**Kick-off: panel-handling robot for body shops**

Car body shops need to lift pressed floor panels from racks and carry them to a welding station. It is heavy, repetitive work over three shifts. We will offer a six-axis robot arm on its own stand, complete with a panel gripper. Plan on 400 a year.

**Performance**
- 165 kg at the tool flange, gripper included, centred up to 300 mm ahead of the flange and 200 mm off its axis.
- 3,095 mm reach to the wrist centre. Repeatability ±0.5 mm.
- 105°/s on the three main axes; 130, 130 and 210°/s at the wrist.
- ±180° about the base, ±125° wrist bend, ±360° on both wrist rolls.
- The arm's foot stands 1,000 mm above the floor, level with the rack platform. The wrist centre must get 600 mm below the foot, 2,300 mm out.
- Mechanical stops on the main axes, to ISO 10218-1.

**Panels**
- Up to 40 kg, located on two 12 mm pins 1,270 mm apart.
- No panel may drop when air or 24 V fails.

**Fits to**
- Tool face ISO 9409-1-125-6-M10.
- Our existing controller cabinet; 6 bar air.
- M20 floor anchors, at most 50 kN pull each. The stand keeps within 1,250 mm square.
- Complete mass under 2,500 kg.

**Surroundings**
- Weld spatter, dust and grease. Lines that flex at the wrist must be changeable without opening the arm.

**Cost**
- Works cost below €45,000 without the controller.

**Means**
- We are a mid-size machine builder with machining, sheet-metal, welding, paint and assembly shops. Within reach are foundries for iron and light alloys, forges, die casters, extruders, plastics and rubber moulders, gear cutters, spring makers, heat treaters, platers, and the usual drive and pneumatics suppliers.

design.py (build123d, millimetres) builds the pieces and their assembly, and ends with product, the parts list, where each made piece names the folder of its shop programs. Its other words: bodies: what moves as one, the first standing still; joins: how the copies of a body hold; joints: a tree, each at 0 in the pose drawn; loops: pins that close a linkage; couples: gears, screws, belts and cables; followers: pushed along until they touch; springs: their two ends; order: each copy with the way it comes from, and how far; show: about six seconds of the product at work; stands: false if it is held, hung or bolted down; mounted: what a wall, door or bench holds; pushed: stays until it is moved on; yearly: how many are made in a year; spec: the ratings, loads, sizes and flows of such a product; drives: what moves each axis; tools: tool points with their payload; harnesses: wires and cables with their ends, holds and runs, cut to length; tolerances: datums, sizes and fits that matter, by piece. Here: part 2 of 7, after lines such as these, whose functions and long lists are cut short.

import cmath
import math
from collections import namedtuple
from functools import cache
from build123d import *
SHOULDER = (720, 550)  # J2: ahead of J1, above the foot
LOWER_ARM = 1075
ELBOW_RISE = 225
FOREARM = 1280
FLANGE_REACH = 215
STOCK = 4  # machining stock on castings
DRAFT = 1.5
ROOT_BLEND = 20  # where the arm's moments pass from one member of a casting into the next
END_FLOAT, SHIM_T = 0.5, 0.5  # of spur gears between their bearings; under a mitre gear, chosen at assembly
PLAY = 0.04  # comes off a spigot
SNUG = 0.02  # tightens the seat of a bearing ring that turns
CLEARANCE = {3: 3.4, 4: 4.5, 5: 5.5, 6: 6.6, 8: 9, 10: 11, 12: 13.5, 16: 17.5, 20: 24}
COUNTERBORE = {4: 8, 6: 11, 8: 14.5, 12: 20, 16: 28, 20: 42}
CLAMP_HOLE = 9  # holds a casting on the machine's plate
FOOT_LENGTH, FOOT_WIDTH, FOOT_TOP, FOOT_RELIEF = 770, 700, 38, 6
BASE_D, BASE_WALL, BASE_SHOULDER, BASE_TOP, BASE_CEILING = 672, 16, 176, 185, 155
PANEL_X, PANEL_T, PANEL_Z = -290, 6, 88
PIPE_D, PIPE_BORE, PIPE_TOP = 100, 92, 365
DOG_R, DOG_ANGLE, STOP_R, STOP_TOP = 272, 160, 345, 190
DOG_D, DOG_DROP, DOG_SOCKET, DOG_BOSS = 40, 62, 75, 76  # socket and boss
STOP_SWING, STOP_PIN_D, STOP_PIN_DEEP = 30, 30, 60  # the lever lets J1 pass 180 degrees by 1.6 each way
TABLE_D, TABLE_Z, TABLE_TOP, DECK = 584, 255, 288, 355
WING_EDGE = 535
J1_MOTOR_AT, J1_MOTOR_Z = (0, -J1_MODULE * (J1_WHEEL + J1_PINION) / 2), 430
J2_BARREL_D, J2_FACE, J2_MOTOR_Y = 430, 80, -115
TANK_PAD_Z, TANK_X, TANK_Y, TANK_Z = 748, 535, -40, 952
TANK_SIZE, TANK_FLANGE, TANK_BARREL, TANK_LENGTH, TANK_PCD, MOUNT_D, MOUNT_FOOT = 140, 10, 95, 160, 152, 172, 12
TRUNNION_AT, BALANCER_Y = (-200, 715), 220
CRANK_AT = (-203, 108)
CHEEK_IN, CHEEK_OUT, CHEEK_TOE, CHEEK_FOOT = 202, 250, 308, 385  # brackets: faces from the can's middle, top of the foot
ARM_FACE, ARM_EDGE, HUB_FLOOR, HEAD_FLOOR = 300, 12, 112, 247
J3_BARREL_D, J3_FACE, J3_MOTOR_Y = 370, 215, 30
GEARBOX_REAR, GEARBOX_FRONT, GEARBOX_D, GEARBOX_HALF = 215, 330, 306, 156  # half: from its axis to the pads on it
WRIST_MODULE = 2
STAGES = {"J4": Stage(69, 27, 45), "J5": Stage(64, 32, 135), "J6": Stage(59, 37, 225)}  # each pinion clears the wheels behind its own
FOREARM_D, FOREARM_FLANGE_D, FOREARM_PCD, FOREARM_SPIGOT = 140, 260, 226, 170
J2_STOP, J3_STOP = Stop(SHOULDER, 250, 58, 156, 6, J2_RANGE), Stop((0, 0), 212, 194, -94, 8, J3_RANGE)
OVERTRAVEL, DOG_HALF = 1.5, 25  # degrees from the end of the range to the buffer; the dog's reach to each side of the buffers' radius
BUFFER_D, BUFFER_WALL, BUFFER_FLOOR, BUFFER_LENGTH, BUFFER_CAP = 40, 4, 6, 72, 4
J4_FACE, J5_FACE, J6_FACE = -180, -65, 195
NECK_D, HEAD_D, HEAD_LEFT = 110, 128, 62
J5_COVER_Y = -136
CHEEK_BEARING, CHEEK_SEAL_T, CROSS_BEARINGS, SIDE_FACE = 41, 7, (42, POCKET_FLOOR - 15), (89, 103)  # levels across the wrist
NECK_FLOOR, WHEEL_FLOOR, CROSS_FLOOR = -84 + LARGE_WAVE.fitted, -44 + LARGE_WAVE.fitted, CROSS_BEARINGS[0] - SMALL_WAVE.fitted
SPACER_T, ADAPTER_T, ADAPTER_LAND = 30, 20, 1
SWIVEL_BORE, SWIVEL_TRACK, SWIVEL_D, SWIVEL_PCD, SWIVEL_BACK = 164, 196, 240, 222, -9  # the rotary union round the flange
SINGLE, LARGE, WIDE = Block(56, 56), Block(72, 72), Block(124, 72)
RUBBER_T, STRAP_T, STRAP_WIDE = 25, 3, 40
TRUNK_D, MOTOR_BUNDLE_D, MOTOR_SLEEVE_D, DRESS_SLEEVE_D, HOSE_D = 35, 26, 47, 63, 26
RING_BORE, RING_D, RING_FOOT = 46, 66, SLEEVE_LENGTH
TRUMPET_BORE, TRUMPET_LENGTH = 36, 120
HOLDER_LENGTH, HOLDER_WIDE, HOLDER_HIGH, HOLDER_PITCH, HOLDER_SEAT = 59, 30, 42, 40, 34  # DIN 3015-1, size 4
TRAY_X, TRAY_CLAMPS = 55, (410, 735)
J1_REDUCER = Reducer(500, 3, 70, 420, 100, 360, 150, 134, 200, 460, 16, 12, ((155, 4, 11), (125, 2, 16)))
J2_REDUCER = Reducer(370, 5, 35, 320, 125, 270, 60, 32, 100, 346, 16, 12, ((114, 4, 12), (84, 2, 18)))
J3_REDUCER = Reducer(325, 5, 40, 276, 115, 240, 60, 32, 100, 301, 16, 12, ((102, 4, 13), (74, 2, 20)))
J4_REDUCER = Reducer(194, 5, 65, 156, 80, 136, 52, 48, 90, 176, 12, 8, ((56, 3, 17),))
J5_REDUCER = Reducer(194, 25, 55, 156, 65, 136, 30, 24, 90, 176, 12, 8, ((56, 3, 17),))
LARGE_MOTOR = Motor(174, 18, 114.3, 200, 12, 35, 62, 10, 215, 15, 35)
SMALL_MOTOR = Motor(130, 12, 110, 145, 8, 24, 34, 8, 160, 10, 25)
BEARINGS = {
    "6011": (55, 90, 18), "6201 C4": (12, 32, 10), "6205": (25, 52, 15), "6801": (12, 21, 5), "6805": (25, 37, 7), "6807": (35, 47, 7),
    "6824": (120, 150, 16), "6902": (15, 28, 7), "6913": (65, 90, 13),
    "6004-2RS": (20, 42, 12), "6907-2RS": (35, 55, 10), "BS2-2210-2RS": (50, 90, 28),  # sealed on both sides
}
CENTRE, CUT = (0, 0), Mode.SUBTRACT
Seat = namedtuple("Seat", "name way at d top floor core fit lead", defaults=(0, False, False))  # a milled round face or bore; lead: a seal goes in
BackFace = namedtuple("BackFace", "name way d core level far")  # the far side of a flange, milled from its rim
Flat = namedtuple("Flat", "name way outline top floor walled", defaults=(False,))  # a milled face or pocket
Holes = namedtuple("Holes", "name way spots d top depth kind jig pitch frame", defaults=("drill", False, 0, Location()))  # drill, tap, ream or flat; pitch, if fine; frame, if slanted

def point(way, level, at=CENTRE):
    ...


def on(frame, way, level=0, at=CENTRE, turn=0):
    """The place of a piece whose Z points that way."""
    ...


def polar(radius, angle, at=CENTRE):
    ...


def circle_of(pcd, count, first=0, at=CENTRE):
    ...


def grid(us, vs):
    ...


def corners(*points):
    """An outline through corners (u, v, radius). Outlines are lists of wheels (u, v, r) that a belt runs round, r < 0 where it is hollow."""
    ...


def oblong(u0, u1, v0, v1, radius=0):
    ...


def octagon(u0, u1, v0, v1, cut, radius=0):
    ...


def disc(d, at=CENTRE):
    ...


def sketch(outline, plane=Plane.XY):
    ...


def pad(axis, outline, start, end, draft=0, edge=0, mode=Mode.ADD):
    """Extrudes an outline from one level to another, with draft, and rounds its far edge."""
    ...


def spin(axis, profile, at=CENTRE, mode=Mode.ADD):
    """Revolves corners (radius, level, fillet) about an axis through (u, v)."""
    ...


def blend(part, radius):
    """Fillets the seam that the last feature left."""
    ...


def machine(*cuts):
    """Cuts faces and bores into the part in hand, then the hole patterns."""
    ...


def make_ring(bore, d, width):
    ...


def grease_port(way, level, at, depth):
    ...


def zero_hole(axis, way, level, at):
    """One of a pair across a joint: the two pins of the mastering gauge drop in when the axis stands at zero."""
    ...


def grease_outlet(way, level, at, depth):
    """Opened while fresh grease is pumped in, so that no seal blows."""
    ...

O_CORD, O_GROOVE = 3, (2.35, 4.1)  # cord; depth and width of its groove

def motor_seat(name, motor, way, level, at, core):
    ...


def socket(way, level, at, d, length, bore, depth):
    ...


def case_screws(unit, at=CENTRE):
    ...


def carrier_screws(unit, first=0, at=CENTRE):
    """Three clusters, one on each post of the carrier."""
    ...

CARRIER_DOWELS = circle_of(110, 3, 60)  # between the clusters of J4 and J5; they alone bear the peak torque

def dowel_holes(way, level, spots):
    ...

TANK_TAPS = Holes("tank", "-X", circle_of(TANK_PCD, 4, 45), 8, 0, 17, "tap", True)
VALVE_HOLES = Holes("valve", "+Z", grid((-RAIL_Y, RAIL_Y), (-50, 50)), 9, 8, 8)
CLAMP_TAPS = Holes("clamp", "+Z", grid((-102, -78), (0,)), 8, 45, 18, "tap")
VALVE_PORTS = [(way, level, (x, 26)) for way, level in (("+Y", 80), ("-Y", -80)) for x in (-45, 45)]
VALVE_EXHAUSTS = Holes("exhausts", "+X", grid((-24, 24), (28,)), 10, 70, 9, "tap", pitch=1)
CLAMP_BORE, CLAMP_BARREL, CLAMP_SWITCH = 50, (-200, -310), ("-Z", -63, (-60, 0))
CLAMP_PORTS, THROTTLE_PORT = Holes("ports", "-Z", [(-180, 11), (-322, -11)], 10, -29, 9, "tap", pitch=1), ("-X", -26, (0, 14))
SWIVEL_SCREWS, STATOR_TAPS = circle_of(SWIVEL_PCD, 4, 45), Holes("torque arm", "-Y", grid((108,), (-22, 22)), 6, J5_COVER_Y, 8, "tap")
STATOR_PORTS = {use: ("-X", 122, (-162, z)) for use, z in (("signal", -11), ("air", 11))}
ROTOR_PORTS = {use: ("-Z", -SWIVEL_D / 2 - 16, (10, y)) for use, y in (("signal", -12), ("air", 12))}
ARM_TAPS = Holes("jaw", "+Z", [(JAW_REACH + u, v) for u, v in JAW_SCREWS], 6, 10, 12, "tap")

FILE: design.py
@cache
def make_valve():
    with BuildPart() as part:
        pad("Z", oblong(-110, 110, -65, 65, 6), 0, 8)
        pad("Z", oblong(-70, 70, -65, 65, 4), 8, 45)
        pad("Z", oblong(-30, 30, -55, 55, 4), 45, 95, edge=3)
        for side in (-1, 1):  # a coil at each end of the spool
            pad("Y", oblong(-26, 26, 48, 91, 5), side * 54, side * 95, edge=3)
        for port in VALVE_PORTS:
            socket(*port, 16, 16, 11, 10)
        for at in grid((0,), (-38, 38)):  # manual overrides
            pad("Z", disc(12, at), 95, 99, edge=1)
        for at in grid((-20, 20), (-16, 16)):  # heads of the valve's screws
            pad("Z", disc(8.5, at), 95, 98)
        machine(VALVE_HOLES, VALVE_EXHAUSTS)
    return part.part


@cache
def make_silencer():
    with BuildPart() as part:
        with BuildSketch():
            RegularPolygon(8, 6, major_radius=False)
        extrude(amount=6)
        spin("Z", [(0, -7), (5, -7), (5, 3), (7.5, 3), (6, 28, 2), (0, 28)])
    return part.part


@cache
def make_throttle_elbow():
    with BuildPart() as part:
        spin("Z", [(0, -7), (5, -7), (5, 0), (8, 0), (8, 24, 2), (3, 24), (3, 28), (5.5, 28), (5.5, 34, 1), (0, 34)])
        socket(*THROTTLE_PORT, 14, 24, 8, 10)
    return part.part


def swivel_track(gap=0):
    """Where the rotary union's halves meet."""
    # Its bearing is one ridge; the twelve rings, the air groove and its seals are left out
    r = SWIVEL_TRACK / 2 + gap
    return [(r, 2 - gap), (r + 4, 2 - gap), (r + 4, 18 + gap), (r, 18 + gap)]


@cache
def make_swivel_stator():
    """It lies in the hand's frame, and its arm reaches back beside the J6 reducer."""
    back, front, arm = SWIVEL_BACK - 11, SPACER_T - ADAPTER_LAND - 2, 4 - SWIVEL_TRACK / 2
    with BuildPart() as part:
        section = [(SWIVEL_BORE / 2, back), (SWIVEL_TRACK / 2, back), *swivel_track(), (SWIVEL_TRACK / 2, front), (SWIVEL_BORE / 2, front)]
        spin("X", [(r, FLANGE_REACH + level) for r, level in section])
        pad("Y", oblong(128, FLANGE_REACH + SWIVEL_BACK - 2, -20, 20, 3), arm, J5_COVER_Y + 8)
        pad("Y", oblong(99, 144, -32, 32, 3), J5_COVER_Y + 12, J5_COVER_Y)
        pad("Y", oblong(128, 144, -23, 23, 3), J5_COVER_Y, J5_COVER_Y - 36, edge=2)
        for port in STATOR_PORTS.values():
            socket(*port, 16, 16, 11, 10)
        machine(STATOR_TAPS)
    return part.part


@cache
def make_swivel_rotor():
    bore, rim, front = SWIVEL_TRACK / 2 + PLAY, SWIVEL_D / 2, SPACER_T - ADAPTER_LAND
    with BuildPart() as part:
        spin("X", [(bore, SWIVEL_BACK), *swivel_track(PLAY), (bore, front), (rim, front, 2), (rim, SWIVEL_BACK, 2)])
        for port in ROTOR_PORTS.values():
            socket(*port, 16, 20, 11, 10)
        machine(Holes("screws", "-X", SWIVEL_SCREWS, CLEARANCE[6], SWIVEL_BACK, SPACER_T - SWIVEL_BACK))
        machine(Holes("heads", "-X", SWIVEL_SCREWS, COUNTERBORE[6], SWIVEL_BACK, 8, "flat"))
    return part.part


@cache
def make_hose_clamp():
    with BuildPart() as part:  # its two halves are drawn as one
        pad("Z", oblong(-HOLDER_LENGTH / 2, HOLDER_LENGTH / 2, -HOLDER_WIDE / 2, HOLDER_WIDE / 2, 8), 0, HOLDER_HIGH, edge=2)
        bore, half = HOSE_D / 2, HOLDER_WIDE / 2
        spin("Y", [(0, -half), (bore + 2, -half), (bore, 3 - half), (bore, half - 3), (bore + 2, half), (0, half)], (0, HOLDER_HIGH / 2), CUT)
        machine(Holes("screws", "+Z", holder_screws(), CLEARANCE[6], HOLDER_HIGH, HOLDER_HIGH))
        machine(Holes("heads", "+Z", holder_screws(), COUNTERBORE[6], HOLDER_HIGH, HOLDER_HIGH - HOLDER_SEAT, "flat"))
    return part.part


@cache
def make_hose_trumpet():
    """Slit along its length, so that its barb springs through the slide ring."""
    bore, rim, half, catch = TRUMPET_BORE / 2, RING_BORE / 2 - 0.1, TRUMPET_LENGTH / 2, RUBBER_T / 2 - 1.2
    with BuildPart() as part:
        bell = [(bore, 22 - half, 40), (bore + 10, -half, 2), (rim + 9, -half, 2), (rim + 4, 22 - half, 20), (rim + 4, -RUBBER_T / 2)]
        barb = [(rim, catch), (rim + 0.8, catch), (rim + 0.8, catch + 1), (rim, catch + 6)]
        spin("Z", [*bell, (rim, -RUBBER_T / 2), *barb, (rim, half, 1), (rim - 2, half, 1), (bore, half - 10, 25)])
        pad("Z", oblong(-2.5, 2.5, 0, RING_D), -half, half, mode=CUT)
    return part.part


@cache
def make_clamp_body():
    """Toggle clamp: the pivot is the origin, X runs out along the leg and Z toward it."""
    head, foot = CLAMP_BARREL
    with BuildPart() as part:
        pad("Y", corners((-160, -24), (-125, -35, 20), (24, -35, 24), (24, 45, 16), (-112, 45, 4), (-135, 24, 10), (-160, 24)), -25, 25)
        for start, end in ((-160, head), (foot, foot - 25)):  # the cylinder's caps
            pad("X", oblong(-29, 29, -29, 29, 5), start, end)
        for level, inward in ((head, -5), (foot, 5)):  # their spigots in the barrel
            pad("X", disc(CLAMP_BORE - PLAY), level, level + inward)
        for at in grid((-23.5, 23.5), (-23.5, 23.5)):  # tie rods and their nuts
            pad("X", disc(6, at), head, foot)
            pad("X", disc(9, at), foot - 25, foot - 30, edge=1)
        pad("Z", oblong(-105, -25, -14, 14, 4), -33, -49, edge=3)  # switch cartridge
        for side in (-1, 1):
            pad("Y", oblong(-108, -36, -20, 28, 10), side * 25, side * 22, mode=CUT)
            for at in ((-122, -18), (-122, 16), (-24, -26)):  # heads of the housing's screws
                pad("Y", disc(10, at), side * 25, side * 28, edge=1)
        pad("Y", oblong(-20, 30, -20, 50), -10.1, 10.1, mode=CUT)
        pad("Y", disc(19.1), -25, 25, mode=CUT)
        socket(*CLAMP_SWITCH, 16, 16, 11, 10)
        machine(CLAMP_TAPS, CLAMP_PORTS)
    return part.part


def make_clamp_barrel():
    return make_ring(CLAMP_BORE, 57, CLAMP_BARREL[0] - CLAMP_BARREL[1])


@cache
def make_clamp_arm():
    with BuildPart() as part:
        pad("Y", oblong(0, 95, -10, 10, 4), -10, 10)
        pad("Y", disc(34), -10, 10)
        pad("Y", disc(19), -27, 27)
        machine(ARM_TAPS)
    return part.part


# ================================================================ castings
# Each is its skin with machining stock, less the room that its cores leave, less its list of cuts.
def holder_screws(at=CENTRE, turn=0):
    return circle_of(HOLDER_PITCH, 2, turn, at)


def strap_screws(block=SINGLE):
    reach = block.wide / 2 + 20
    return -reach, reach


def stop_faces(stop):
    """The angle at which the dog meets each buffer, and the side on which that buffer lies."""
    return [(stop.dog - limit + side * (OVERTRAVEL + stop.half), side) for limit, side in zip(stop.limits, (1, -1))]


def buffer_seats(stop):
    """Z runs from each lug to the dog."""
    axis = Pos(point("Y", stop.level, stop.at))
    return [on(axis * Rot(0, -angle, 0), "-Z" if side > 0 else "+Z", side * (BUFFER_LENGTH + BUFFER_CAP), (stop.radius, 0)) for angle, side in stop_faces(stop)]


def at_seats(stop, *spots):
    """Spots (outward, backward, radius), counted from each buffer's seat."""
    return [
        [(*polar(BUFFER_LENGTH + BUFFER_CAP + back, angle + 90 * side, polar(stop.radius + out, angle, stop.at)), r) for out, back, r in spots]
        for angle, side in stop_faces(stop)
    ]


def stop_lugs(stop, face, back):
    """The two lugs, each on a web between these levels."""
    for web in at_seats(stop, (-85, -45, 8), (36, -12, 12), (32, 55, 20), (-85, 115, 8)):
        pad("Y", corners(*web), face, back, DRAFT, 4)
    for lug in at_seats(stop, (-32, -STOCK, 4), (28, -STOCK, 4), (24, 48, 14), (-32, 76, 10)):
        pad("Y", corners(*lug), face - 2, stop.level + BUFFER_D / 2 + 1, DRAFT)


def stop_cuts(stop):
    top, floor = stop.level + BUFFER_D / 2 + 1, stop.level - BUFFER_D / 2 - 2
    return [
        *[Flat("buffer seat", "+Y", slot, top, floor, True) for slot in at_seats(stop, (-32, -10.5, 10.5), (28, -10.5, 10.5))],
        *[Holes("buffer screw", "+Z", [CENTRE], 12, 0, 21, "tap", True, frame=seat) for seat in buffer_seats(stop)],
    ]


def dog_outline(stop, at):
    """Both flanks point at the axis, so each meets its buffer squarely."""
    return corners(*[(*polar(stop.radius + out * DOG_HALF, stop.dog + side * stop.half, at), 3) for out, side in ((-1, -1), (1, -1), (1, 1), (-1, 1))])


# ---------------------------------------------------------------- base
FOOT_BOLTS = [(a * u, b * v) for a, b in grid((-1, 1), (-1, 1)) for u, v in ((345, 255), (300, 300))]
FOOT_PADS = [(*sorted((a * 250, a * FOOT_LENGTH / 2)), *sorted((b * 215, b * FOOT_WIDTH / 2))) for a, b in grid((-1, 1), (-1, 1))]
JACK_SCREWS = grid((345,), (-205, 205))
STOP_AT = polar(STOP_R, DOG_ANGLE - 180)
STOP_PINS = [polar(68, DOG_ANGLE + side * (STOP_SWING + 25.2), STOP_AT) for side in (-1, 1)]  # beside the lever's nose, where the dog strikes
STOP_MIDDLE, BASE_EARTH_AT = polar(34, DOG_ANGLE, STOP_AT), (-352, -212)
PANEL_WIDE, PANEL_HIGH = 360, 156
WINDOW_CORNER, WINDOW_FRAME = 30, 45  # the arm's tilting moment passes round the window behind the panel
PANEL_SCREWS, PIPE_SCREWS = grid((-166, 166), (PANEL_Z - 50, PANEL_Z, PANEL_Z + 50)), circle_of(124, 4, 45)
BASE_BOSS_X, BASE_BOSS_Z, BASE_CLAMP_Z = -175, 80, 112  # a bracket on this boss holds the harness on the axis
DATUM_TOP, J1_ZERO_AT = 58, (362, 0)
BASE_CLAMPING = Holes("clamping holes", "+Z", grid((-225, 225), (-305, 305)), CLAMP_HOLE, FOOT_TOP, FOOT_TOP + 6, jig=True)
BASE_CUTS = [
    BASE_CLAMPING,
    *[Flat("foot pad", "-Z", oblong(u0, u1, v0, v1), -STOCK, 0) for u0, u1, v0, v1 in FOOT_PADS],
    Holes("seats of the carrier screws", "-Z", carrier_screws(J1_REDUCER), COUNTERBORE[12], BASE_CEILING - 2, 2, "flat"),
    Seat("pipe flange face", "-Z", CENTRE, 146, BASE_CEILING - 2, BASE_CEILING, 90),
    Seat("pipe bore, lower end", "-Z", CENTRE, PIPE_D, BASE_CEILING, BASE_CEILING + 8, 90, True, True),
    Holes("pipe screws", "-Z", PIPE_SCREWS, 8, BASE_CEILING, 15, "tap", True),
    Holes("cable bracket", "-Z", grid((BASE_BOSS_X,), strap_screws()), 8, BASE_BOSS_Z, 14, "tap", True),
    Seat("reducer face", "+Z", CENTRE, 384, BASE_TOP + STOCK, BASE_TOP, 90),
    Seat("reducer pilot", "+Z", CENTRE, J1_REDUCER.pilot, BASE_TOP, BASE_TOP - 4, 90, True),
    Seat("pipe bore", "+Z", CENTRE, PIPE_D, BASE_TOP - 4, BASE_CEILING + 6, 90, True),
    Seat("stop face", "+Z", STOP_MIDDLE, 192, STOP_TOP + STOCK, STOP_TOP),
    Holes("carrier screws", "+Z", carrier_screws(J1_REDUCER), CLEARANCE[12], BASE_TOP, 34),
    Holes("seats of the foot bolts", "+Z", FOOT_BOLTS, COUNTERBORE[20], FOOT_TOP, 3, "flat"),
    Holes("foot bolts", "+Z", FOOT_BOLTS, CLEARANCE[20], FOOT_TOP, FOOT_TOP + 6, jig=True),
    Holes("seats of the jack screws", "+Z", JACK_SCREWS, COUNTERBORE[16], FOOT_TOP, 3, "flat"),
    Holes("jack screws", "+Z", JACK_SCREWS, 16, FOOT_TOP, FOOT_TOP, "tap", True),
    Holes("stop pivot", "+Z", [STOP_AT], 12, STOP_TOP, 24, "tap"),
    Holes("stop pins", "+Z", STOP_PINS, STOP_PIN_D, STOP_TOP, STOP_PIN_DEEP, "ream"),
    Holes("site earth", "+Z", [BASE_EARTH_AT], 6, FOOT_TOP, 12, "tap", True),
    Holes("panel screws", "-X", PANEL_SCREWS, 8, PANEL_X, 16, "tap", True),
    zero_hole("J1", "+Z", DATUM_TOP, J1_ZERO_AT),
]


@cache
def base_skin():
    drum, bay = BASE_D / 2, PANEL_WIDE / 2 + 5
    with BuildPart() as part:
        pad("Z", octagon(-FOOT_LENGTH / 2, FOOT_LENGTH / 2, -FOOT_WIDTH / 2, FOOT_WIDTH / 2, 28, 10), FOOT_RELIEF, FOOT_TOP, DRAFT, 4)
        spin("Z", [(0, 20), (drum + 2, 20), (drum - 2, BASE_SHOULDER, 8), (190, BASE_SHOULDER), (188, BASE_TOP + STOCK), (0, BASE_TOP + STOCK)])
        blend(part, 6)
        pad("X", oblong(-bay, bay, FOOT_RELIEF + 2, BASE_SHOULDER - 9, 10), PANEL_X, -200)
        pad("Z", oblong(-FOOT_LENGTH, PANEL_X, -bay - 6, bay + 6, 5), 0, BASE_TOP, mode=CUT)  # bay for the connector panel
        pad("Z", [(*STOP_AT, 24), *[(*at, 32) for at in STOP_PINS]], 20, STOP_TOP + STOCK, DRAFT)
        pad("Z", oblong(348, 378, -60, 95, 8), 30, DATUM_TOP, 8, 3)  # datum block
        for u0, u1, v0, v1 in FOOT_PADS:
            pad("Z", octagon(u0 + 2, u1 - 2, v0 + 2, v1 - 2, 28, 10), FOOT_RELIEF, -STOCK, 3)
    return part.part


@cache
def base_room():
    inner = BASE_D / 2 - BASE_WALL
    with BuildPart() as part:
        spin("Z", [(0, -30), (inner, -30), (inner, BASE_CEILING - 2, 20), (46, BASE_CEILING - 2), (46, 220), (0, 220)])
        pad("X", oblong(-inner, inner, -40, BASE_TOP), -BASE_D, PANEL_X + WINDOW_FRAME, mode=CUT)
        pad("X", oblong(-148, 148, PANEL_Z - 60, PANEL_Z + 60, WINDOW_CORNER), PANEL_X - 40, -220)
        pad("Z", [(*STOP_AT, 20), *[(*at, 28) for at in STOP_PINS]], BASE_TOP, STOP_TOP - STOP_PIN_DEEP - 12, edge=10, mode=CUT)
        pad("Z", oblong(BASE_BOSS_X - 22, BASE_BOSS_X + 22, -66, 66, 10), 160, BASE_BOSS_Z, DRAFT, mode=CUT)
    return part.part


def make_base():
    with BuildPart() as part:
        add(base_skin())
        add(base_room(), mode=CUT)
        machine(*BASE_CUTS)
    return part.part


# ---------------------------------------------------------------- turret
J2_SEAT = J2_FACE - J2_REDUCER.back
BEAM_SIDE, NOSE_SIDE, NOSE_BOSS = 25, (-15, 30), 33  # the J2 dog passes over the boss, both as cast
BEAM_ROWS = [(135, -150, 292, 440), (260, -150, 292, 620), (420, -128, 296, 700), (580, -100, 330, 735), (720, -80, 350, 750)]  # x, right side, bottom, top
BEAM_FOOT = corners((122, -159, 18), (265, -159, 30), (350, -60, 30), (350, 30, 18), (122, 30, 18))  # on the deck; it tapers into the beam's walls
BEAM_LEDGE = 186  # the deck's reach to the right under that foot
NOSE = [(800, 400, 20), (1005, 425, 40), (1100, 510, -50), (1005, 615, 85), (800, 690, 20)]
DOG_AT = polar(DOG_R, DOG_ANGLE)
DECK_WINDOWS = [disc(110, (x, 390)) for x in (-180, -40, 100)] + [disc(40, (x, -262)) for x in (-72, 92)]
BRACKET_BOLTS = {1: grid((-240, -170, -100, 70, 135), (282,)), -1: grid((-248, -216, -184, -152), (-282,))}
REAR_BRACKET_AT, TURRET_NIPPLES = (-245, 230), [(DECK - 5, (60, 110)), (-90, polar(152, -90, SHOULDER))]
TURRET_OUTLETS = [("-Y", -TABLE_D / 2, (0, TABLE_Z + 22)), ("-Y", -90, polar(154, 90, SHOULDER))]
TANK_SCREWS, REAR_SCREWS = grid((TANK_X - 30, TANK_X + 50), (TANK_Y - 30, TANK_Y + 30)), circle_of(50, 2, 90, REAR_BRACKET_AT)
TURRET_CLAMPING = Holes("clamping holes", "+Z", [(-255, 385), (-240, 330), (190, 300), (290, 185), (-95, -305), (115, -305)], CLAMP_HOLE, DECK - 5, 70, jig=True)
NOSE_CLAMPING = Holes("transport and clamping holes", "+Y", [(1040, 620), (1000, 620), (975, 620), (1010, 430)], CLAMP_HOLE, NOSE_BOSS, 60, jig=True)

TURRET_CUTS = [
    TURRET_CLAMPING,
    NOSE_CLAMPING,
    Seat("J1 reducer face", "-Z", CENTRE, TABLE_D + 6, TABLE_Z - STOCK, TABLE_Z, 404),
    Seat("J1 register", "-Z", CENTRE, J1_REDUCER.spigot, TABLE_Z, TABLE_Z + 15, 408, True, True),
    Seat("centre bearing", "-Z", CENTRE, 150, 326, 340, 112, True),
    Seat("relief over its inner ring", "-Z", CENTRE, 140, 340, 341, 112),
    Holes("J1 case screws", "-Z", case_screws(J1_REDUCER), 12, TABLE_Z, 24, "tap"),
    Seat("stop dog face", "-Z", DOG_AT, DOG_BOSS + 6, TABLE_Z - STOCK, TABLE_Z),
    Seat("stop dog socket", "-Z", DOG_AT, DOG_D, TABLE_Z, TABLE_Z + DOG_SOCKET, 0, True),
    Holes("seat of the dog screw", "+Z", [DOG_AT], COUNTERBORE[12], DECK - 5, 2, "flat"),
    Holes("dog screw", "+Z", [DOG_AT], CLEARANCE[12], DECK - 5, 21),
    Flat("outer bracket pad", "+Z", oblong(-280, 180, 412, 540), DECK + STOCK, DECK),
    Flat("inner bracket pad", "+Z", oblong(-280, -96, -100, 28), DECK + STOCK, DECK),
    Seat("seal face", "+Z", CENTRE, 160, DECK + STOCK, DECK, 112),
    Seat("seal bore", "+Z", CENTRE, 125, DECK, DECK - 12, 112, True),
    Flat("J1 motor face", "+Z", oblong(-94, 94, J1_MOTOR_AT[1] - 94, J1_MOTOR_AT[1] + 94), J1_MOTOR_Z + STOCK, J1_MOTOR_Z),
    *motor_seat("J1", LARGE_MOTOR, "+Z", J1_MOTOR_Z, J1_MOTOR_AT, 76),
    Holes("bracket bolts", "+Z", [(x, BALANCER_Y + y) for side in (1, -1) for x, y in BRACKET_BOLTS[side]], 16, DECK, 28, "tap"),
    Holes("rear cable bracket", "+Z", REAR_SCREWS, 8, DECK - 5, 14, "tap"),
    Seat("J2 reducer face", "+Y", SHOULDER, 400, J2_SEAT + STOCK, J2_SEAT, 304),
    Seat("J2 register", "+Y", SHOULDER, J2_REDUCER.spigot, J2_SEAT, J2_SEAT - 17, 308, True, True),
    Holes("J2 case screws", "+Y", case_screws(J2_REDUCER, SHOULDER), 12, J2_SEAT, 24, "tap"),
    *stop_cuts(J2_STOP),
    Seat("J2 motor face", "-Y", SHOULDER, 276, J2_MOTOR_Y - STOCK, J2_MOTOR_Y, 100),
    *motor_seat("J2", LARGE_MOTOR, "-Y", J2_MOTOR_Y, SHOULDER, 104),
    Holes("tank mount", "+Z", TANK_SCREWS, 8, TANK_PAD_Z, 15, "tap", True),
    Holes("lifting pad, left", "+Y", grid((-90, -30, 30, 90), (322,)), 20, WING_EDGE + 6, 26, "tap", True),
    Holes("lifting pad, right", "-Y", grid((-60, -20, 40, 80), (322,)), 16, -326, 24, "tap", True),
    *grease_port("+Z", *TURRET_NIPPLES[0], 28),
    *grease_port("-Y", *TURRET_NIPPLES[1], 40),
    *grease_outlet(*TURRET_OUTLETS[0], 80),
    *grease_outlet(*TURRET_OUTLETS[1], 30),
    zero_hole("J1", "-Z", TABLE_TOP, J1_ZERO_AT),
    zero_hole("J2", "-Z", SHOULDER[1] - J2_BARREL_D / 2, (SHOULDER[0], 24)),
]


def beam_sections(rows, wall=0):
    return [sketch(oblong(right + wall, BEAM_SIDE - wall, low + wall, high - 1.5 * wall, 32 - wall), Plane.YZ.offset(x)) for x, right, low, high in rows]


@cache
def turret_skin():
    deck, table, barrel = DECK - 5, TABLE_D / 2, J2_BARREL_D / 2
    with BuildPart() as part:
        loft(beam_sections(BEAM_ROWS))
        stock = J2_SEAT + STOCK, J2_MOTOR_Y - STOCK
        spin("Y", [(0, stock[0]), (194, stock[0]), (196, 40), (barrel, 40, 6), (barrel, -90, 8), (138, -90, 8), (134, stock[1]), (0, stock[1])], SHOULDER)
        spin("Y", [(172, -88), (196, -88), (194, -112, 6), (176, -112, 6)], SHOULDER)  # rim round the motor
        for angle in range(45, 360, 90):  # ribs between the two
            pad("Y", [(*polar(r, angle, SHOULDER), 8) for r in (128, 184)], -86, -104, 3, 3)
        pad("Y", NOSE, NOSE_SIDE[1], NOSE_SIDE[0], DRAFT, 8)
        pad("Y", disc(150, NOSE[3][:2]), NOSE_SIDE[1] - 2, NOSE_BOSS, 10, 3)
        stop_lugs(J2_STOP, NOSE_SIDE[1], NOSE_SIDE[0] - 6)
        for at in TANK_SCREWS:
            pad("Z", disc(28, at), 712, TANK_PAD_Z, 3)
        spin("Z", [(0, TABLE_Z - STOCK), (table - 1, TABLE_Z - STOCK), (table, TABLE_TOP), (256, TABLE_TOP + 2, 10), (250, deck - 2, 12), (0, deck - 2)])
        wing = [
            (-282, -108, 20), (-150, -150, 40), (-120, -320, 20), (140, -320, 20), (163, -BEAM_LEDGE, 30), (300, -BEAM_LEDGE, 30),
            (380, -100, 20), (380, 40, 30), (182, WING_EDGE, 20), (-282, WING_EDGE, 20),
        ]
        pad("Z", corners(*wing), TABLE_TOP, deck, DRAFT, 4)
        with BuildPart() as foot:
            pad("Z", [(u, v, r + ROOT_BLEND) for u, v, r in BEAM_FOOT], deck - 6, deck)
            pad("Z", BEAM_FOOT, deck - 2, deck + 64, 12)
            blend(foot, ROOT_BLEND)
        with BuildPart():  # under the beam, the table's rim is blended into the deck
            spin("Z", [(0, TABLE_Z - STOCK), (table - 1, TABLE_Z - STOCK), (table, TABLE_TOP, ROOT_BLEND), (TABLE_D, TABLE_TOP), (TABLE_D, deck), (0, deck)])
            pad("Z", oblong(0, TABLE_D, -BEAM_LEDGE, BEAM_LEDGE), TABLE_TOP, TABLE_Z, DRAFT, mode=Mode.INTERSECT)
        for land in (oblong(-274, 172, 418, 528, 14), oblong(-274, -102, -94, 22, 14), disc(154)):
            pad("Z", land, deck - 6, DECK + STOCK, 3)
        pad("Y", oblong(-118, 118, TABLE_TOP + 8, deck - 3, 8), WING_EDGE - 10, WING_EDGE + 6)
        pad("Y", oblong(-82, 102, TABLE_TOP + 8, deck - 3, 8), -310, -326)
        for end, edge in ((TABLE_Z - STOCK, 0), (deck - 7, 6)):
            pad("Z", disc(DOG_BOSS, DOG_AT), TABLE_TOP, end, DRAFT, edge)
        pad("Z", disc(140, J1_MOTOR_AT), deck - 6, J1_MOTOR_Z - 20)
        blend(part, 8)
        pad("Z", oblong(-90, 90, J1_MOTOR_AT[1] - 90, J1_MOTOR_AT[1] + 90, 14), J1_MOTOR_Z + STOCK, J1_MOTOR_Z - 24, DRAFT, 4)
    return part.part


@cache
def turret_room():
    with BuildPart() as part:
        spin("Z", [(0, 220), (206, 220), (206, TABLE_Z + 13), (214, TABLE_Z + 13), (214, 290, 3), (150, 290, 5), (150, 326, 5), (58, 326), (58, 390), (0, 390)])
        pad("Z", disc(80, J1_MOTOR_AT), 280, J1_MOTOR_Z + 30)
        spin("Y", [(0, 80), (156, 80), (156, J2_SEAT - 15), (164, J2_SEAT - 15), (164, 2, 6), (196, 2, 12), (196, -66, 12), (53, -70, 8), (53, -150), (0, -150)], SHOULDER)
        with BuildPart():
            loft(beam_sections(BEAM_ROWS, 16))
            pad("Y", oblong(160, 610, 280, 760), -200, 60, mode=Mode.INTERSECT)
            pad("Y", disc(424, SHOULDER), -200, 60, mode=CUT)
        with BuildPart():  # the deck is a closed box
            for hollow in (corners((-264, -60, 15), (150, -60, 15), (364, 8, 15), (182, 484, 15), (-264, 484, 15)), disc(468), oblong(-100, 120, -286, -100, 15)):
                pad("Z", hollow, 303, 335)
            for rib, low in ((disc(332), 300), (disc(116, J1_MOTOR_AT), 300), (disc(DOG_BOSS + 4, DOG_AT), 300), (oblong(100, 400, -135, 22), 300), (oblong(-290, -100, -79, -45), 315)):
                pad("Z", rib, low, 340, mode=CUT)
        for window in DECK_WINDOWS:
            pad("Z", window, *((310, 265) if window[0][1] > 0 else (330, DECK + 20)))
        for at in ((250, 450), (405, 500)):  # core windows
            pad("Y", disc(100, at), -60, -190)
    return part.part


def make_turret():
    with BuildPart() as part:
        add(turret_skin())
        add(turret_room(), mode=CUT)
        machine(*TURRET_CUTS)
    return part.part


# ---------------------------------------------------------------- tank mount: the origin is the middle of the tank's flange
MOUNT_SOLE = TANK_PAD_Z - TANK_Z
MOUNT_HOLES = [TANK_TAPS, Holes("foot", "-Z", [(x - TANK_X, y - TANK_Y) for x, y in TANK_SCREWS], CLEARANCE[8], MOUNT_SOLE, MOUNT_FOOT + 1, jig=True)]


@cache
def mount_skin():
    rim, foot = MOUNT_D / 2, MOUNT_SOLE + MOUNT_FOOT
    web = corners((-40, foot - 4), (64, foot - 4), (96, -44, 10), (8, -64), (8, -rim - 6, 4), (-95, -rim - 6, 10), (-95, -rim - 32, 10), (-30, -rim - 48, 30))
    with BuildPart() as part:
        spin("X", [(0, 0), (rim, 0, 3), (rim - 2, 42, 6), (rim - 14, 46, 3), (rim - 14, 56, 3), (rim - 8, 58, 3), (rim - 12, 80, 20), (30, 135, 20), (0, 135)])
        for side in (-1, 1):
            pad("Y", web, 0, side * 8, 3)
        pad("Z", oblong(-48, 68, -46, 46, 12), MOUNT_SOLE, foot, edge=3)
    return part.part


@cache
def mount_room():
    with BuildPart() as part:
        spin("X", [(0, -30), (68, -30), (68, 30, 6), (62, 40, 6), (62, 78, 14), (25, 125, 14), (0, 125)])
    return part.part


def make_tank_mount():
    with BuildPart() as part:
        add(mount_skin())
        add(mount_room(), mode=CUT)
        machine(*MOUNT_HOLES)
    return part.part


# ---------------------------------------------------------------- balancer brackets: Y counts from the can's middle; side 1 is the outer one
CAP_FACE, TRUNNION_BEARING = CHEEK_OUT + 2, 208
CAP_SCREWS = circle_of(106, 4, 45)
SIDE_CLAMP_AT, GUARD_SCREWS, MAST_SCREWS = (15, 463), [(165, 525), (150, 470)], [(-135, 560), (-125, 470)]
BRACKET_BOSSES, BRACKET_BOSS_FACE = {(-165, 510): 44, (-165, 562): 20, (40, 565): 20}, CHEEK_OUT + 8
CABLE_WAY = corners(  # pocket behind the outer bracket, open at both ends for the motor cables
    (-300, 432, 10), (-222, 436, 15), (-222, 395, 20), (-15, 395, 20), (-15, 525, 15), (260, 560, 10), (260, 680, 10),
    (150, 680, 10), (100, 615, 15), (-90, 690, 15), (-222, 590, 20), (-222, 520, 15), (-300, 512, 10),
)


def bracket_clamping(side):
    spots = [(-245, 420), (-245, 610), (110, 420) if side > 0 else (-135, 420)]
    return Holes("clamping holes", "+Y" if side > 0 else "-Y", spots, CLAMP_HOLE, side * CHEEK_OUT, 52, jig=True)


def bracket_cuts(side):
    out, front = ("+Y", 180) if side > 0 else ("-Y", -96)
    extras = [Holes("mast", "+Y", MAST_SCREWS, 8, -CHEEK_IN, 16, "tap", True)]
    if side > 0:
        extras = [Holes("cable clamp", out, [polar(v, 90, SIDE_CLAMP_AT) for v in strap_screws(LARGE)], 6, CHEEK_OUT, 12, "tap"), Holes("guard", out, GUARD_SCREWS, 8, CHEEK_OUT, 16, "tap")]
        extras.append(Holes("equipment bosses", out, list(BRACKET_BOSSES), 6, BRACKET_BOSS_FACE, 12, "tap"))
    return [
        bracket_clamping(side),
        Seat("cap face", out, TRUNNION_AT, 136, side * (CAP_FACE + STOCK), side * CAP_FACE, 76),
        Seat("bearing seat", out, TRUNNION_AT, 90, side * CAP_FACE, side * TRUNNION_BEARING, 80, True),
        Holes("cap screws", out, circle_of(106, 4, 45, TRUNNION_AT), 6, side * CAP_FACE, 14, "tap"),
        *extras,
        Flat("sole", "-Z", oblong(-276, front, *sorted((side * (CHEEK_IN - 3), side * (CHEEK_TOE + 4)))), DECK - 6, DECK),
        Holes("foot bolts", "-Z", BRACKET_BOLTS[side], CLEARANCE[16], DECK, CHEEK_FOOT - DECK + 1),
    ]


@cache
def bracket_skin(side):
    low = DECK + 4
    front = [(160, low, 10), (185, 572, 35)] if side > 0 else [(-112, low, 10)]
    with BuildPart() as part:
        pad("Y", [(-262, low, 10), *front, (*TRUNNION_AT, 72)], side * CHEEK_IN, side * CHEEK_OUT, DRAFT, 5)
        pad("Y", disc(128, TRUNNION_AT), side * (CHEEK_OUT - 2), side * (CAP_FACE + STOCK), 3)
        pad("Y", oblong(-268, front[0][0] + 5, DECK - STOCK, CHEEK_FOOT, 6), side * (CHEEK_OUT - 8), side * CHEEK_TOE, edge=3)
        if side > 0:
            pad("Y", CABLE_WAY, CHEEK_IN, CHEEK_OUT - 16, 3, 6, CUT)
            pad("Y", oblong(-130, -50, 585, 670, 8), CHEEK_OUT - 2, CHEEK_OUT + 4, 10)  # pad for the warning plate
            for at, d in BRACKET_BOSSES.items():
                pad("Y", disc(d, at), CHEEK_OUT - 2, BRACKET_BOSS_FACE, 10, 3)
    return part.part


@cache
def bracket_room(side):
    with BuildPart() as part:
        pad("Y", disc(80, TRUNNION_AT), side * (CHEEK_IN - 25), side * (CAP_FACE + 30))
    return part.part


def make_outer_bracket():
    with BuildPart() as part:
        add(bracket_skin(1))
        add(bracket_room(1), mode=CUT)
        machine(*bracket_cuts(1))
    return part.part


def make_inner_bracket():
    with BuildPart() as part:
        add(bracket_skin(-1))
        add(bracket_room(-1), mode=CUT)
        machine(*bracket_cuts(-1))
    return part.part


# ---------------------------------------------------------------- lower arm
ELBOW_AT = (0, LOWER_ARM)
HUB_TURN, HEAD_TURN = -30, -90  # the first cluster of screws at each end
PIN_FACE, CLEVIS = ARM_FACE + 2, (185, 255)
HUB_D, HUB_BORE, HUB_LOBE = 360, 296, (-66, 112, 60)
ARM_OUTLINE = [(0, 0, HUB_D / 2), (*ELBOW_AT, 165), (-215, 830, -150), (-265, 400, -200), (*CRANK_AT, 76)]
TRAY_SCREWS = grid([TRAY_X + u for u in strap_screws(WIDE)], (470, 672))
TRAY_STRAP_SCREWS = grid([TRAY_X + u for u in strap_screws(WIDE)], TRAY_CLAMPS)
ARM_BOSSES, ARM_BOSS_FACE, HUB_TAPS = [(135, 270), (135, 850), (-25, 850)], ARM_FACE + 5, grid((124, 138, 152), (170,))
ARM_CLAMPING = Holes("clamping holes", "-Y", [polar(118, HUB_TURN + turn) for turn in (-60, 60)], CLAMP_HOLE, J2_FACE + 10, 30, jig=True)
HEAD_SPOKES = circle_of(192, 3, HEAD_TURN + 60, ELBOW_AT)
HEAD_CLAMPING = Holes("clamping holes", "-Y", HEAD_SPOKES[::2], CLAMP_HOLE, 256, 30, jig=True)
ARM_CUTS = [
    ARM_CLAMPING,
    HEAD_CLAMPING,
    Seat("J2 face", "-Y", CENTRE, 286, J2_FACE - STOCK, J2_FACE),
    Seat("J2 pilot", "-Y", CENTRE, J2_REDUCER.pilot, J2_FACE, J2_FACE + 4, 0, True),
    Seat("J3 face", "-Y", ELBOW_AT, 256, J3_FACE - STOCK, J3_FACE),
    Seat("J3 pilot", "-Y", ELBOW_AT, J3_REDUCER.pilot, J3_FACE, J3_FACE + 4, 0, True),
    Holes("J2 carrier screws", "-Y", carrier_screws(J2_REDUCER, HUB_TURN), CLEARANCE[12], J2_FACE, 37),
    Holes("J3 carrier screws", "-Y", carrier_screws(J3_REDUCER, HEAD_TURN, ELBOW_AT), CLEARANCE[12], J3_FACE, 37),
    Seat("pin face", "+Y", CRANK_AT, 132, PIN_FACE + STOCK, PIN_FACE),
    Seat("outer eye", "+Y", CRANK_AT, 60, PIN_FACE, CLEVIS[1] - 1, 0, True),
    Holes("pin screws", "+Y", circle_of(106, 4, 45, CRANK_AT), 6, PIN_FACE, 14, "tap"),
    Seat("spacer face", "+Y", CRANK_AT, 59, CLEVIS[0] + 1 + STOCK, CLEVIS[0] + 1),
    Holes("inner eye", "+Y", [CRANK_AT], 50, CLEVIS[0] + 1, 43, "ream"),
    Holes("seats of the J2 screws", "+Y", carrier_screws(J2_REDUCER, HUB_TURN), COUNTERBORE[12], HUB_FLOOR + 3, 3, "flat"),
    Holes("seats of the J3 screws", "+Y", carrier_screws(J3_REDUCER, HEAD_TURN, ELBOW_AT), COUNTERBORE[12], HEAD_FLOOR + 3, 3, "flat"),
    Holes("cable tray", "+Y", TRAY_SCREWS + TRAY_STRAP_SCREWS, 6, ARM_FACE, 12, "tap"),
    Holes("equipment bosses", "+Y", ARM_BOSSES, 10, ARM_BOSS_FACE, 14, "tap"),
    Holes("cable clips", "+Y", HUB_TAPS, 6, ARM_FACE, 12, "tap"),
    *grease_port("+Y", ARM_FACE - 6, ELBOW_AT, 50),
    zero_hole("J2", "-Z", 4 - HUB_D / 2, (0, 130)),
    zero_hole("J3", "-X", -165, (275, LOWER_ARM)),
]


@cache
def arm_skin():
    parting, hub, head = ARM_FACE - ARM_EDGE, J2_FACE + 4, J3_FACE + 4
    with BuildPart() as part:
        pad("Y", ARM_OUTLINE, parting, hub - 10, DRAFT)
        pad("X", corners((0, -300), (hub, -300), (hub, 300, 500), (head, 810, 300), (head, 1300), (0, 1300)), -400, 400, mode=CUT)
        fillet(part.edges(Select.NEW), 22)
        pad("Y", ARM_OUTLINE, parting, ARM_FACE, DRAFT, ARM_EDGE - 1)
        for d, at, start, end in ((280, CENTRE, hub + 2, J2_FACE - STOCK), (250, ELBOW_AT, head + 2, J3_FACE - STOCK), (126, CRANK_AT, ARM_FACE - 2, PIN_FACE + STOCK)):
            pad("Y", disc(d, at), start, end, 5)
        pad("Y", dog_outline(J2_STOP, CENTRE), hub + 26, J2_STOP.level - BUFFER_D / 2)  # behind the crank ear
        for at in ARM_CLAMPING.spots:
            pad("Y", disc(26, at), J2_FACE - STOCK, ARM_CLAMPING.top, 5, 3, CUT)
        pad("Y", dog_outline(J3_STOP, ELBOW_AT), head + 26, J3_STOP.level - BUFFER_D / 2)
        pad("Y", disc(286, ELBOW_AT), ARM_FACE, ARM_FACE - 16, 8, 6, CUT)
        pad("Y", disc(62, ELBOW_AT), ARM_FACE - 18, ARM_FACE - 6, 10, 4)
        for post in (0, 120, 240):  # pockets for the screw clusters
            spots = [polar(r, HEAD_TURN + post + angle, ELBOW_AT) for r, angle in ((58, -36), (136, -38), (138, 0), (136, 38), (58, 36))]
            pad("Y", corners(*[(u, v, r) for (u, v), r in zip(spots, (22, 24, 110, 24, 22))]), ARM_FACE - 16, HEAD_FLOOR + 3, 3, 5, CUT)
        for d, at in [(84, ELBOW_AT)] + [(44, at) for at in HEAD_SPOKES]:
            pad("Y", disc(d, at), J3_FACE - STOCK, HEAD_CLAMPING.top, 2, 6, CUT)
        pad("Y", [(175, 950, 16), (243, 1030, 14), (243, 1065, 14), (140, 1040, 14)], parting, parting - 26, DRAFT, 5)  # ear
        for at in ARM_BOSSES:
            pad("Y", disc(32, at), ARM_FACE - 2, ARM_BOSS_FACE, 10, 2)
        pad("Y", [(-42, z, 8) for z in (196, 366)], ARM_FACE - 2, ARM_BOSS_FACE, 10, 3)  # rib beside the sleeves
    return part.part


@cache
def arm_room():
    floor = HUB_FLOOR + 3

    def mouth(more):
        return [(u, v, r + more) for u, v, r in ((0, 0, HUB_BORE / 2), HUB_LOBE)]

    with BuildPart() as part:
        pad("Y", mouth(-3), CLEVIS[0], floor, 1, 10)
        pad("Y", mouth(0), CLEVIS[0], ARM_FACE + 25)
        pad("Y", mouth(6), ARM_FACE + 1, ARM_FACE - 6, 45)
        pad("Y", corners((215, -30), (0, -20, 80), (-290, 28), (-290, -205), (215, -205)), *CLEVIS)  # slot under the rim: the rod's way across the axis
        pad("Y", corners((-300, 0), (100, -30), (-162, 167, 60), (-245, 250), (-300, 250)), *CLEVIS)
        pad("Y", disc(58, CRANK_AT), CLEVIS[0], CLEVIS[0] + 1 + STOCK, mode=CUT)
        pad("Y", disc(44, CRANK_AT), 120, CLEVIS[0] + 10)
        pad("Y", [(*CRANK_AT, 48), (-132, 188, 30)], 108, 144)  # hollow of the ear and its core window
        pad("Y", [(-176, 142, 24), (-132, 188, 26)], 50, 120)
        pad("Y", [(-202, 70, 40), (-178, 0, 14)], 108, 144)
        for hollow in ([(-194, 34, 29), (-178, 0, 14)], [(-164, 166, 22), (-132, 188, 28)]):  # beside the inner eye
            pad("Y", hollow, 144, 164)
        with BuildPart():  # the shank's hollow: level, rear face, inner face
            rows = [(85, 30, 98), (175, -85, 98), (290, -70, 99), (400, -48, 124), (810, -48, 234), (1010, -100, 234)]
            loft([sketch(oblong(rear, 165 - z / 70, inner, ARM_FACE - 18, 18), Plane.XY.offset(z)) for z, rear, inner in rows], ruled=True)
            pad("Y", [(-128, 196, 26), (-70, 215, 40)], 108, ARM_FACE - 20)
            pad("Y", mouth(15), 0, ARM_FACE, mode=CUT)
            for d, at in ((HUB_BORE + 32, CENTRE), (312, ELBOW_AT)):
                pad("Y", disc(d, at), 0, ARM_FACE, mode=CUT)
            pad("Y", oblong(-130, 30, LOWER_ARM - J3_STOP.radius - DOG_HALF - 8, LOWER_ARM, 20), 0, ARM_FACE, mode=CUT)  # solid behind the J3 dog
        for z in (470, 660):  # core windows under the tray
            pad("Y", oblong(TRAY_X - 45, TRAY_X + 45, z - 60, z + 60, 40), ARM_FACE - 30, ARM_FACE + 25)
    return part.part


def make_lower_arm():
    with BuildPart() as part:
        add(arm_skin())
        add(arm_room(), mode=CUT)
        machine(*ARM_CUTS)
    return part.part


# ---------------------------------------------------------------- elbow housing
J3_SEAT, WEB_FACE, LUG_FACE, ELBOW_LUG_BACK = J3_FACE - J3_REDUCER.back, 170, 154, 278
FOREARM_AT = (0, ELBOW_RISE)
WRIST_MOTORS = {axis: polar(WRIST_MODULE * (stage.wheel + stage.pinion) / 2, stage.angle, FOREARM_AT) for axis, stage in STAGES.items()}
PINION_ROOMS, FOREARM_DOWEL, J6_JOURNAL = {"J4": 80, "J5": 80, "J6": 88}, 345, 226  # the dowel's angle on the flange
POST_SCREWS, ELBOW_BRACKET_AT, GUIDE_AT, ELBOW_NIPPLE = [(12, 250), (40, 250)], (236, 293), (245, 68), (ELBOW_RISE + GEARBOX_HALF, (272, -32))
ELBOW_BRACKET_SCREWS, GUIDE_SCREWS = circle_of(36, 2, 90, ELBOW_BRACKET_AT), circle_of(56, 2, 90, GUIDE_AT)
ELBOW_OUTLETS = [("-X", -162, (110, 0)), ("-Z", ELBOW_RISE - GEARBOX_HALF, (256, -30))]
ELBOW_RIBS, ELBOW_LUGS, ELBOW_LUG_R, ELBOW_GATE_AT = (120, 210, 270), (120, 165, 195, 270), 168, (252, ELBOW_RISE)  # lugs and gate pad
ELBOW_WEB = [(70, -50, 80), (215, -35, -60), (240, 128, 52), (140, 150, 48), (50, 100, 20)]
ELBOW_BRIDGE = [(110, -30, 24), (240, 128, 56), (215, 170, 20), (100, 66, 14)]  # carries the gearbox, and through it the forearm
ELBOW_CLAMPING = {
    "Y": Holes("post and clamping holes", "+Y", [*POST_SCREWS, polar(196, 150), polar(196, 240)], CLAMP_HOLE, WEB_FACE, 30, jig=True),
    "X": Holes("clamping holes", "+X", [polar(ELBOW_LUG_R, angle, FOREARM_AT) for angle in ELBOW_LUGS], CLAMP_HOLE, 296, 19, jig=True),
}
ELBOW_CUTS = [
    *ELBOW_CLAMPING.values(),
    Seat("J3 reducer face", "+Y", CENTRE, 346, J3_SEAT + STOCK, J3_SEAT, 260),
    Seat("J3 register", "+Y", CENTRE, J3_REDUCER.spigot, J3_SEAT, J3_SEAT - 17, 264, True, True),
    Holes("J3 case screws", "+Y", case_screws(J3_REDUCER), 12, J3_SEAT, 24, "tap"),
    *stop_cuts(J3_STOP),
    Seat("J3 motor face", "-Y", CENTRE, 256, J3_MOTOR_Y - STOCK, J3_MOTOR_Y, 100),
    *motor_seat("J3", LARGE_MOTOR, "-Y", J3_MOTOR_Y, CENTRE, 104),
    Seat("forearm face", "+X", FOREARM_AT, 274, GEARBOX_FRONT + STOCK, GEARBOX_FRONT, 124),
    Seat("O-ring rebate", "+X", FOREARM_AT, FOREARM_SPIGOT + 2 * O_GROOVE[1], GEARBOX_FRONT, GEARBOX_FRONT - O_GROOVE[0], 146),
    Seat("forearm register", "+X", FOREARM_AT, FOREARM_SPIGOT, GEARBOX_FRONT - O_GROOVE[0], GEARBOX_FRONT - 9, 146, True),
    Seat("J6 shaft bearing", "+X", FOREARM_AT, BEARINGS["6902"][1], 233, J6_JOURNAL - END_FLOAT, 0, True),
    Holes("relief under the bearing", "+X", [FOREARM_AT], 24, J6_JOURNAL - END_FLOAT, 1, "flat"),
    dowel_holes("+X", GEARBOX_FRONT, [polar(FOREARM_PCD / 2, FOREARM_DOWEL, FOREARM_AT)]),
    Holes("forearm screws", "+X", circle_of(FOREARM_PCD, 12, 0, FOREARM_AT), 12, GEARBOX_FRONT, 21.5, "tap"),
    *[Flat(f"{axis} motor face", "-X", oblong(y - 67, y + 67, z - 67, z + 67), GEARBOX_REAR - STOCK, GEARBOX_REAR) for axis, (y, z) in WRIST_MOTORS.items()],
    *[cut for axis, at in WRIST_MOTORS.items() for cut in motor_seat(axis, SMALL_MOTOR, "-X", GEARBOX_REAR, at, 76)],
    Holes("clamp bracket", "+Y", ELBOW_BRACKET_SCREWS, 8, GEARBOX_HALF, 13, "tap", True),
    Holes("hose guide", "+Z", GUIDE_SCREWS, 8, ELBOW_RISE + GEARBOX_HALF, 13, "tap", True),
    *grease_port("+Z", *ELBOW_NIPPLE, 36),
    *[cut for port in ELBOW_OUTLETS for cut in grease_outlet(*port, 32)],
    zero_hole("J3", "-X", -J3_BARREL_D / 2, (152, 0)),
]


@cache
def elbow_skin():
    barrel, bell, stock = J3_BARREL_D / 2, GEARBOX_D / 2, (J3_SEAT + STOCK, J3_MOTOR_Y - STOCK)
    rear, front = GEARBOX_REAR - STOCK, GEARBOX_FRONT + STOCK
    with BuildPart() as part:
        pad("Y", ELBOW_BRIDGE, WEB_FACE, 42, DRAFT)
        fillet(part.faces().filter_by(Plane.XZ).edges(), 10)
        spin("X", [(0, rear + 7), (bell, rear + 7, 14), (bell, 302, 30), (133, 322, 8), (133, front), (0, front)], FOREARM_AT)
        blend(part, ROOT_BLEND)
        spin("Y", [(0, stock[0]), (168, stock[0]), (169, WEB_FACE + 2), (barrel, WEB_FACE + 2, 4), (barrel - 1, 132, 8), (162, 126, 8), (160, 80, 20), (126, 62, 12), (124, stock[1]), (0, stock[1])])
        pad("Y", ELBOW_WEB, 136, WEB_FACE, edge=16)
        for y, z in WRIST_MOTORS.values():  # each motor's seat runs out into the bell
            loft([sketch(oblong(y - half, y + half, z - half, z + half, corner), Plane.YZ.offset(x)) for x, half, corner in ((rear, 66, 18), (rear + 22, 66, 20), (292, 50, 46))], ruled=True)
        pad("Y", oblong(-45, 55, 150, 262, 12), WEB_FACE, LUG_FACE, DRAFT)
        for angle in (150, 240):
            pad("Y", [(*polar(196, angle), 14), (*polar(165, angle), 24)], WEB_FACE, LUG_FACE, DRAFT)
        for angle in ELBOW_LUGS:
            pad("X", [(*polar(r, angle, FOREARM_AT), size) for r, size in ((ELBOW_LUG_R, 11), (bell - 12, 20))], ELBOW_CLAMPING["X"].top, ELBOW_LUG_BACK)
        stop_lugs(J3_STOP, WEB_FACE, 134)
        pad("Y", [(*at, 13) for at in ELBOW_BRACKET_SCREWS], 110, GEARBOX_HALF, edge=2)
        pad("Z", [(*at, 13) for at in GUIDE_SCREWS], ELBOW_RISE + 105, ELBOW_RISE + GEARBOX_HALF, edge=2)
        pad("Y", disc(52, ELBOW_GATE_AT), -110, -GEARBOX_HALF)
        for level, at in (ELBOW_NIPPLE, ELBOW_OUTLETS[1][1:]):
            pad("Z", disc(24, at), ELBOW_RISE, level, edge=2)
        for angle in ELBOW_RIBS:
            pad("Y", [(*polar(r, angle), 8) for r in (148, 172)], 136, 96, 3, 4)
    return part.part


@cache
def elbow_room():
    with BuildPart() as part:
        spin("Y", [(0, 205), (134, 205), (134, J3_SEAT - 15), (142, J3_SEAT - 15), (142, 92, 8), (105, 76, 10), (105, 62, 5), (53, 58, 5), (53, 0), (0, 0)])
        spin("X", [(0, 233), (75, 233), (80, 242), (GEARBOX_D / 2 - 17, 242, 10), (GEARBOX_D / 2 - 17, 294, 10), (75, 294, 6), (75, GEARBOX_FRONT + 30), (0, GEARBOX_FRONT + 30)], FOREARM_AT)
        for axis, at in WRIST_MOTORS.items():
            r = PINION_ROOMS[axis] / 2
            spin("X", [(0, GEARBOX_REAR - 30), (r, GEARBOX_REAR - 30), (r, 301), (25, 301), (24, 305), (10, 305), (10, 314), (0, 314)], at)
        pad("Y", corners((158, 22, 6), (204, 72, 8), (204, 150, 8), (158, 105, 10)), 20, 130, DRAFT)  # pocket in the bridge
    return part.part


def make_elbow_housing():
    with BuildPart() as part:
        add(elbow_skin())
        add(elbow_room(), mode=CUT)
        machine(*ELBOW_CUTS)
    return part.part


# ---------------------------------------------------------------- forearm: X counts from J3
FOREARM_NOSE, FOREARM_FLANGE = FOREARM + J4_FACE - J4_REDUCER.back, GEARBOX_FRONT + 24
FOREARM_PADS, FOREARM_PAD_Z, FOREARM_NIPPLE = (510, 590, 730), 79, (99, (FOREARM_NOSE - 32, 0))
FOREARM_HOLDS = {"spare loop": ("-Y", -76, (548, 0), 0), "forearm": ("+Y", 76, (810, 0), 30)}  # seats of the wrist hose's clamps, and their tilt
FOREARM_OUTLET = ("-Z", -FOREARM_NIPPLE[0], FOREARM_NIPPLE[1])
BULKHEAD, BULKHEAD_BEARING, WHEEL_BEARING = (962, 994), 979, GEARBOX_FRONT - 8  # the J4 shaft's two bearings
TUBE_SEAL, TUBE_SEALS = (65, 85, 10), (336, 976.5)  # a lip seal behind each keeps the grease out of the tube
FOREARM_CLAMPING = Holes("clamping holes", "-X", circle_of(FOREARM_PCD + 10, 4, 45), CLAMP_HOLE, GEARBOX_FRONT - STOCK, 36, jig=True)
FOREARM_CUTS = [
    FOREARM_CLAMPING,
    Seat("spigot face", "-X", CENTRE, 186, WHEEL_BEARING - STOCK, WHEEL_BEARING, 72),
    Seat("bearing seat", "-X", CENTRE, 90, WHEEL_BEARING, TUBE_SEALS[0] - 1, 76, True),
    Seat("seal bore", "-X", CENTRE, TUBE_SEAL[1], TUBE_SEALS[0] - 1, TUBE_SEALS[0] + TUBE_SEAL[2], 76, True),
    BackFace("face under the washers", "-X", FOREARM_FLANGE_D + 2, 201, FOREARM_FLANGE, FOREARM_FLANGE + 8),
    Holes("flange screws", "-X", circle_of(FOREARM_PCD, 12), CLEARANCE[12], GEARBOX_FRONT, 28),
    dowel_holes("-X", GEARBOX_FRONT, [polar(FOREARM_PCD / 2, FOREARM_DOWEL)]),
    Seat("reducer face", "+X", CENTRE, 204, FOREARM_NOSE + STOCK, FOREARM_NOSE, 140),
    Seat("reducer register", "+X", CENTRE, J4_REDUCER.spigot, FOREARM_NOSE, FOREARM_NOSE - 17, 140, True, True),
    Seat("bulkhead bearing", "+X", CENTRE, 90, BULKHEAD[1], TUBE_SEALS[1] + 1, 76, True),  # deeper than the bearing, which floats as the casting grows
    Seat("bulkhead seal bore", "+X", CENTRE, TUBE_SEAL[1], TUBE_SEALS[1] + 1, TUBE_SEALS[1] - TUBE_SEAL[2], 76, True),
    Holes("J4 case screws", "+X", case_screws(J4_REDUCER), 8, FOREARM_NOSE, 17, "tap"),
    Holes("hose rail", "+Z", grid(FOREARM_PADS, (0,)), 8, FOREARM_PAD_Z, 13, "tap", True),
    *[Holes("hose clamp", way, holder_screws(at, tilt), 6, level, 12, "tap", True) for way, level, at, tilt in FOREARM_HOLDS.values()],
    *grease_port("+Z", *FOREARM_NIPPLE, 30),
    *grease_outlet(*FOREARM_OUTLET, 30),
    zero_hole("J4", "+Z", 97, (FOREARM_NOSE - 9, 0)),
]
FOREARM_SHOULDER = Seat("flange face and spigot", "-X", CENTRE, 270, GEARBOX_FRONT - 8, GEARBOX_FRONT, FOREARM_SPIGOT - PLAY)

@cache
def forearm_skin():
    rear, nose, tube, flange = GEARBOX_FRONT - STOCK, FOREARM_NOSE + STOCK, FOREARM_D / 2, FOREARM_FLANGE_D / 2
    with BuildPart() as part:
        root = [(0, rear - 8), (89, rear - 8), (89, rear), (flange, rear), (flange, FOREARM_FLANGE + 3, 2), (96, FOREARM_FLANGE + 3, 4), (tube + 2, 420, 60)]
        spin("X", [*root, (tube - 2, 955, 30), (90, 985, 20), (91, nose - 28, 3), (97, nose - 27, 2), (97, nose), (0, nose)])
        for x in FOREARM_PADS:
            pad("Z", disc(34, (x, 0)), tube - 8, FOREARM_PAD_Z, 8, 2)
        for _, level, middle, tilt in FOREARM_HOLDS.values():
            pad("Y", [(*at, 13) for at in holder_screws(middle, tilt)], math.copysign(tube - 8, level), level, edge=2)
        for level, at in (FOREARM_NIPPLE, FOREARM_OUTLET[1:]):
            pad("Z", disc(26, at), math.copysign(70, level), level, 5)
    return part.part


@cache
def forearm_room():
    with BuildPart() as part:
        spin("X", [(0, 280), (39, 280), (39, 350), (72, 362, 8), (58, 420, 40), (55, BULKHEAD[0], 6), (39, BULKHEAD[0]), (39, BULKHEAD[1]), (73, BULKHEAD[1], 4), (73, 1080), (0, 1080)])
    return part.part


def make_forearm():
    shoulder = FOREARM_SHOULDER
    with BuildPart() as part:
        add(forearm_skin())
        add(forearm_room(), mode=CUT)
        spin("X", [(shoulder.core / 2, shoulder.top), (shoulder.d / 2, shoulder.top), (shoulder.d / 2, shoulder.floor), (shoulder.core / 2, shoulder.floor)], mode=CUT)
        machine(*FOREARM_CUTS)
    return part.part


# ---------------------------------------------------------------- wrist housing: the origin is the wrist centre
NECK_PAD_Y, NECK_PAD_X = -72, -128  # carries the hose's bracket
NECK_PAD_SCREWS = grid((NECK_PAD_X,), (-14, 14))
WRIST_CUTS = [
    Seat("J4 face", "-X", CENTRE, 148, J4_FACE - STOCK, J4_FACE, 74),
    Seat("pinion bearings", "-X", CENTRE, 90, J4_FACE, NECK_FLOOR, 78, True),
    Holes("J4 carrier screws", "-X", carrier_screws(J4_REDUCER), 8, J4_FACE, 17, "tap"),
    dowel_holes("-X", J4_FACE, CARRIER_DOWELS),
    Seat("J5 face", "-Y", CENTRE, 140, J5_FACE - STOCK, J5_FACE, 78),
    Seat("wheel bearing", "-Y", CENTRE, 90, J5_FACE, WHEEL_FLOOR, 82, True),
    Holes("J5 carrier screws", "-Y", carrier_screws(J5_REDUCER), 8, J5_FACE, 21, "tap"),
    dowel_holes("-Y", J5_FACE, CARRIER_DOWELS),
    Seat("left face", "+Y", CENTRE, 112, HEAD_LEFT + STOCK, HEAD_LEFT, 72),
    Seat("cheek bearing and seal", "+Y", CENTRE, 90 - SNUG, HEAD_LEFT, CHEEK_BEARING, 82, True),
    Flat("bracket pad", "-Y", oblong(NECK_PAD_X - 20, NECK_PAD_X + 20, -34, 34), NECK_PAD_Y - STOCK, NECK_PAD_Y),
    Holes("hose bracket", "-Y", NECK_PAD_SCREWS, 8, NECK_PAD_Y, 16, "tap"),
    zero_hole("J4", "+Z", 70, (J4_FACE + 9, 0)),
    zero_hole("J5", "+Z", HEAD_D / 2, (0, -25)),
]
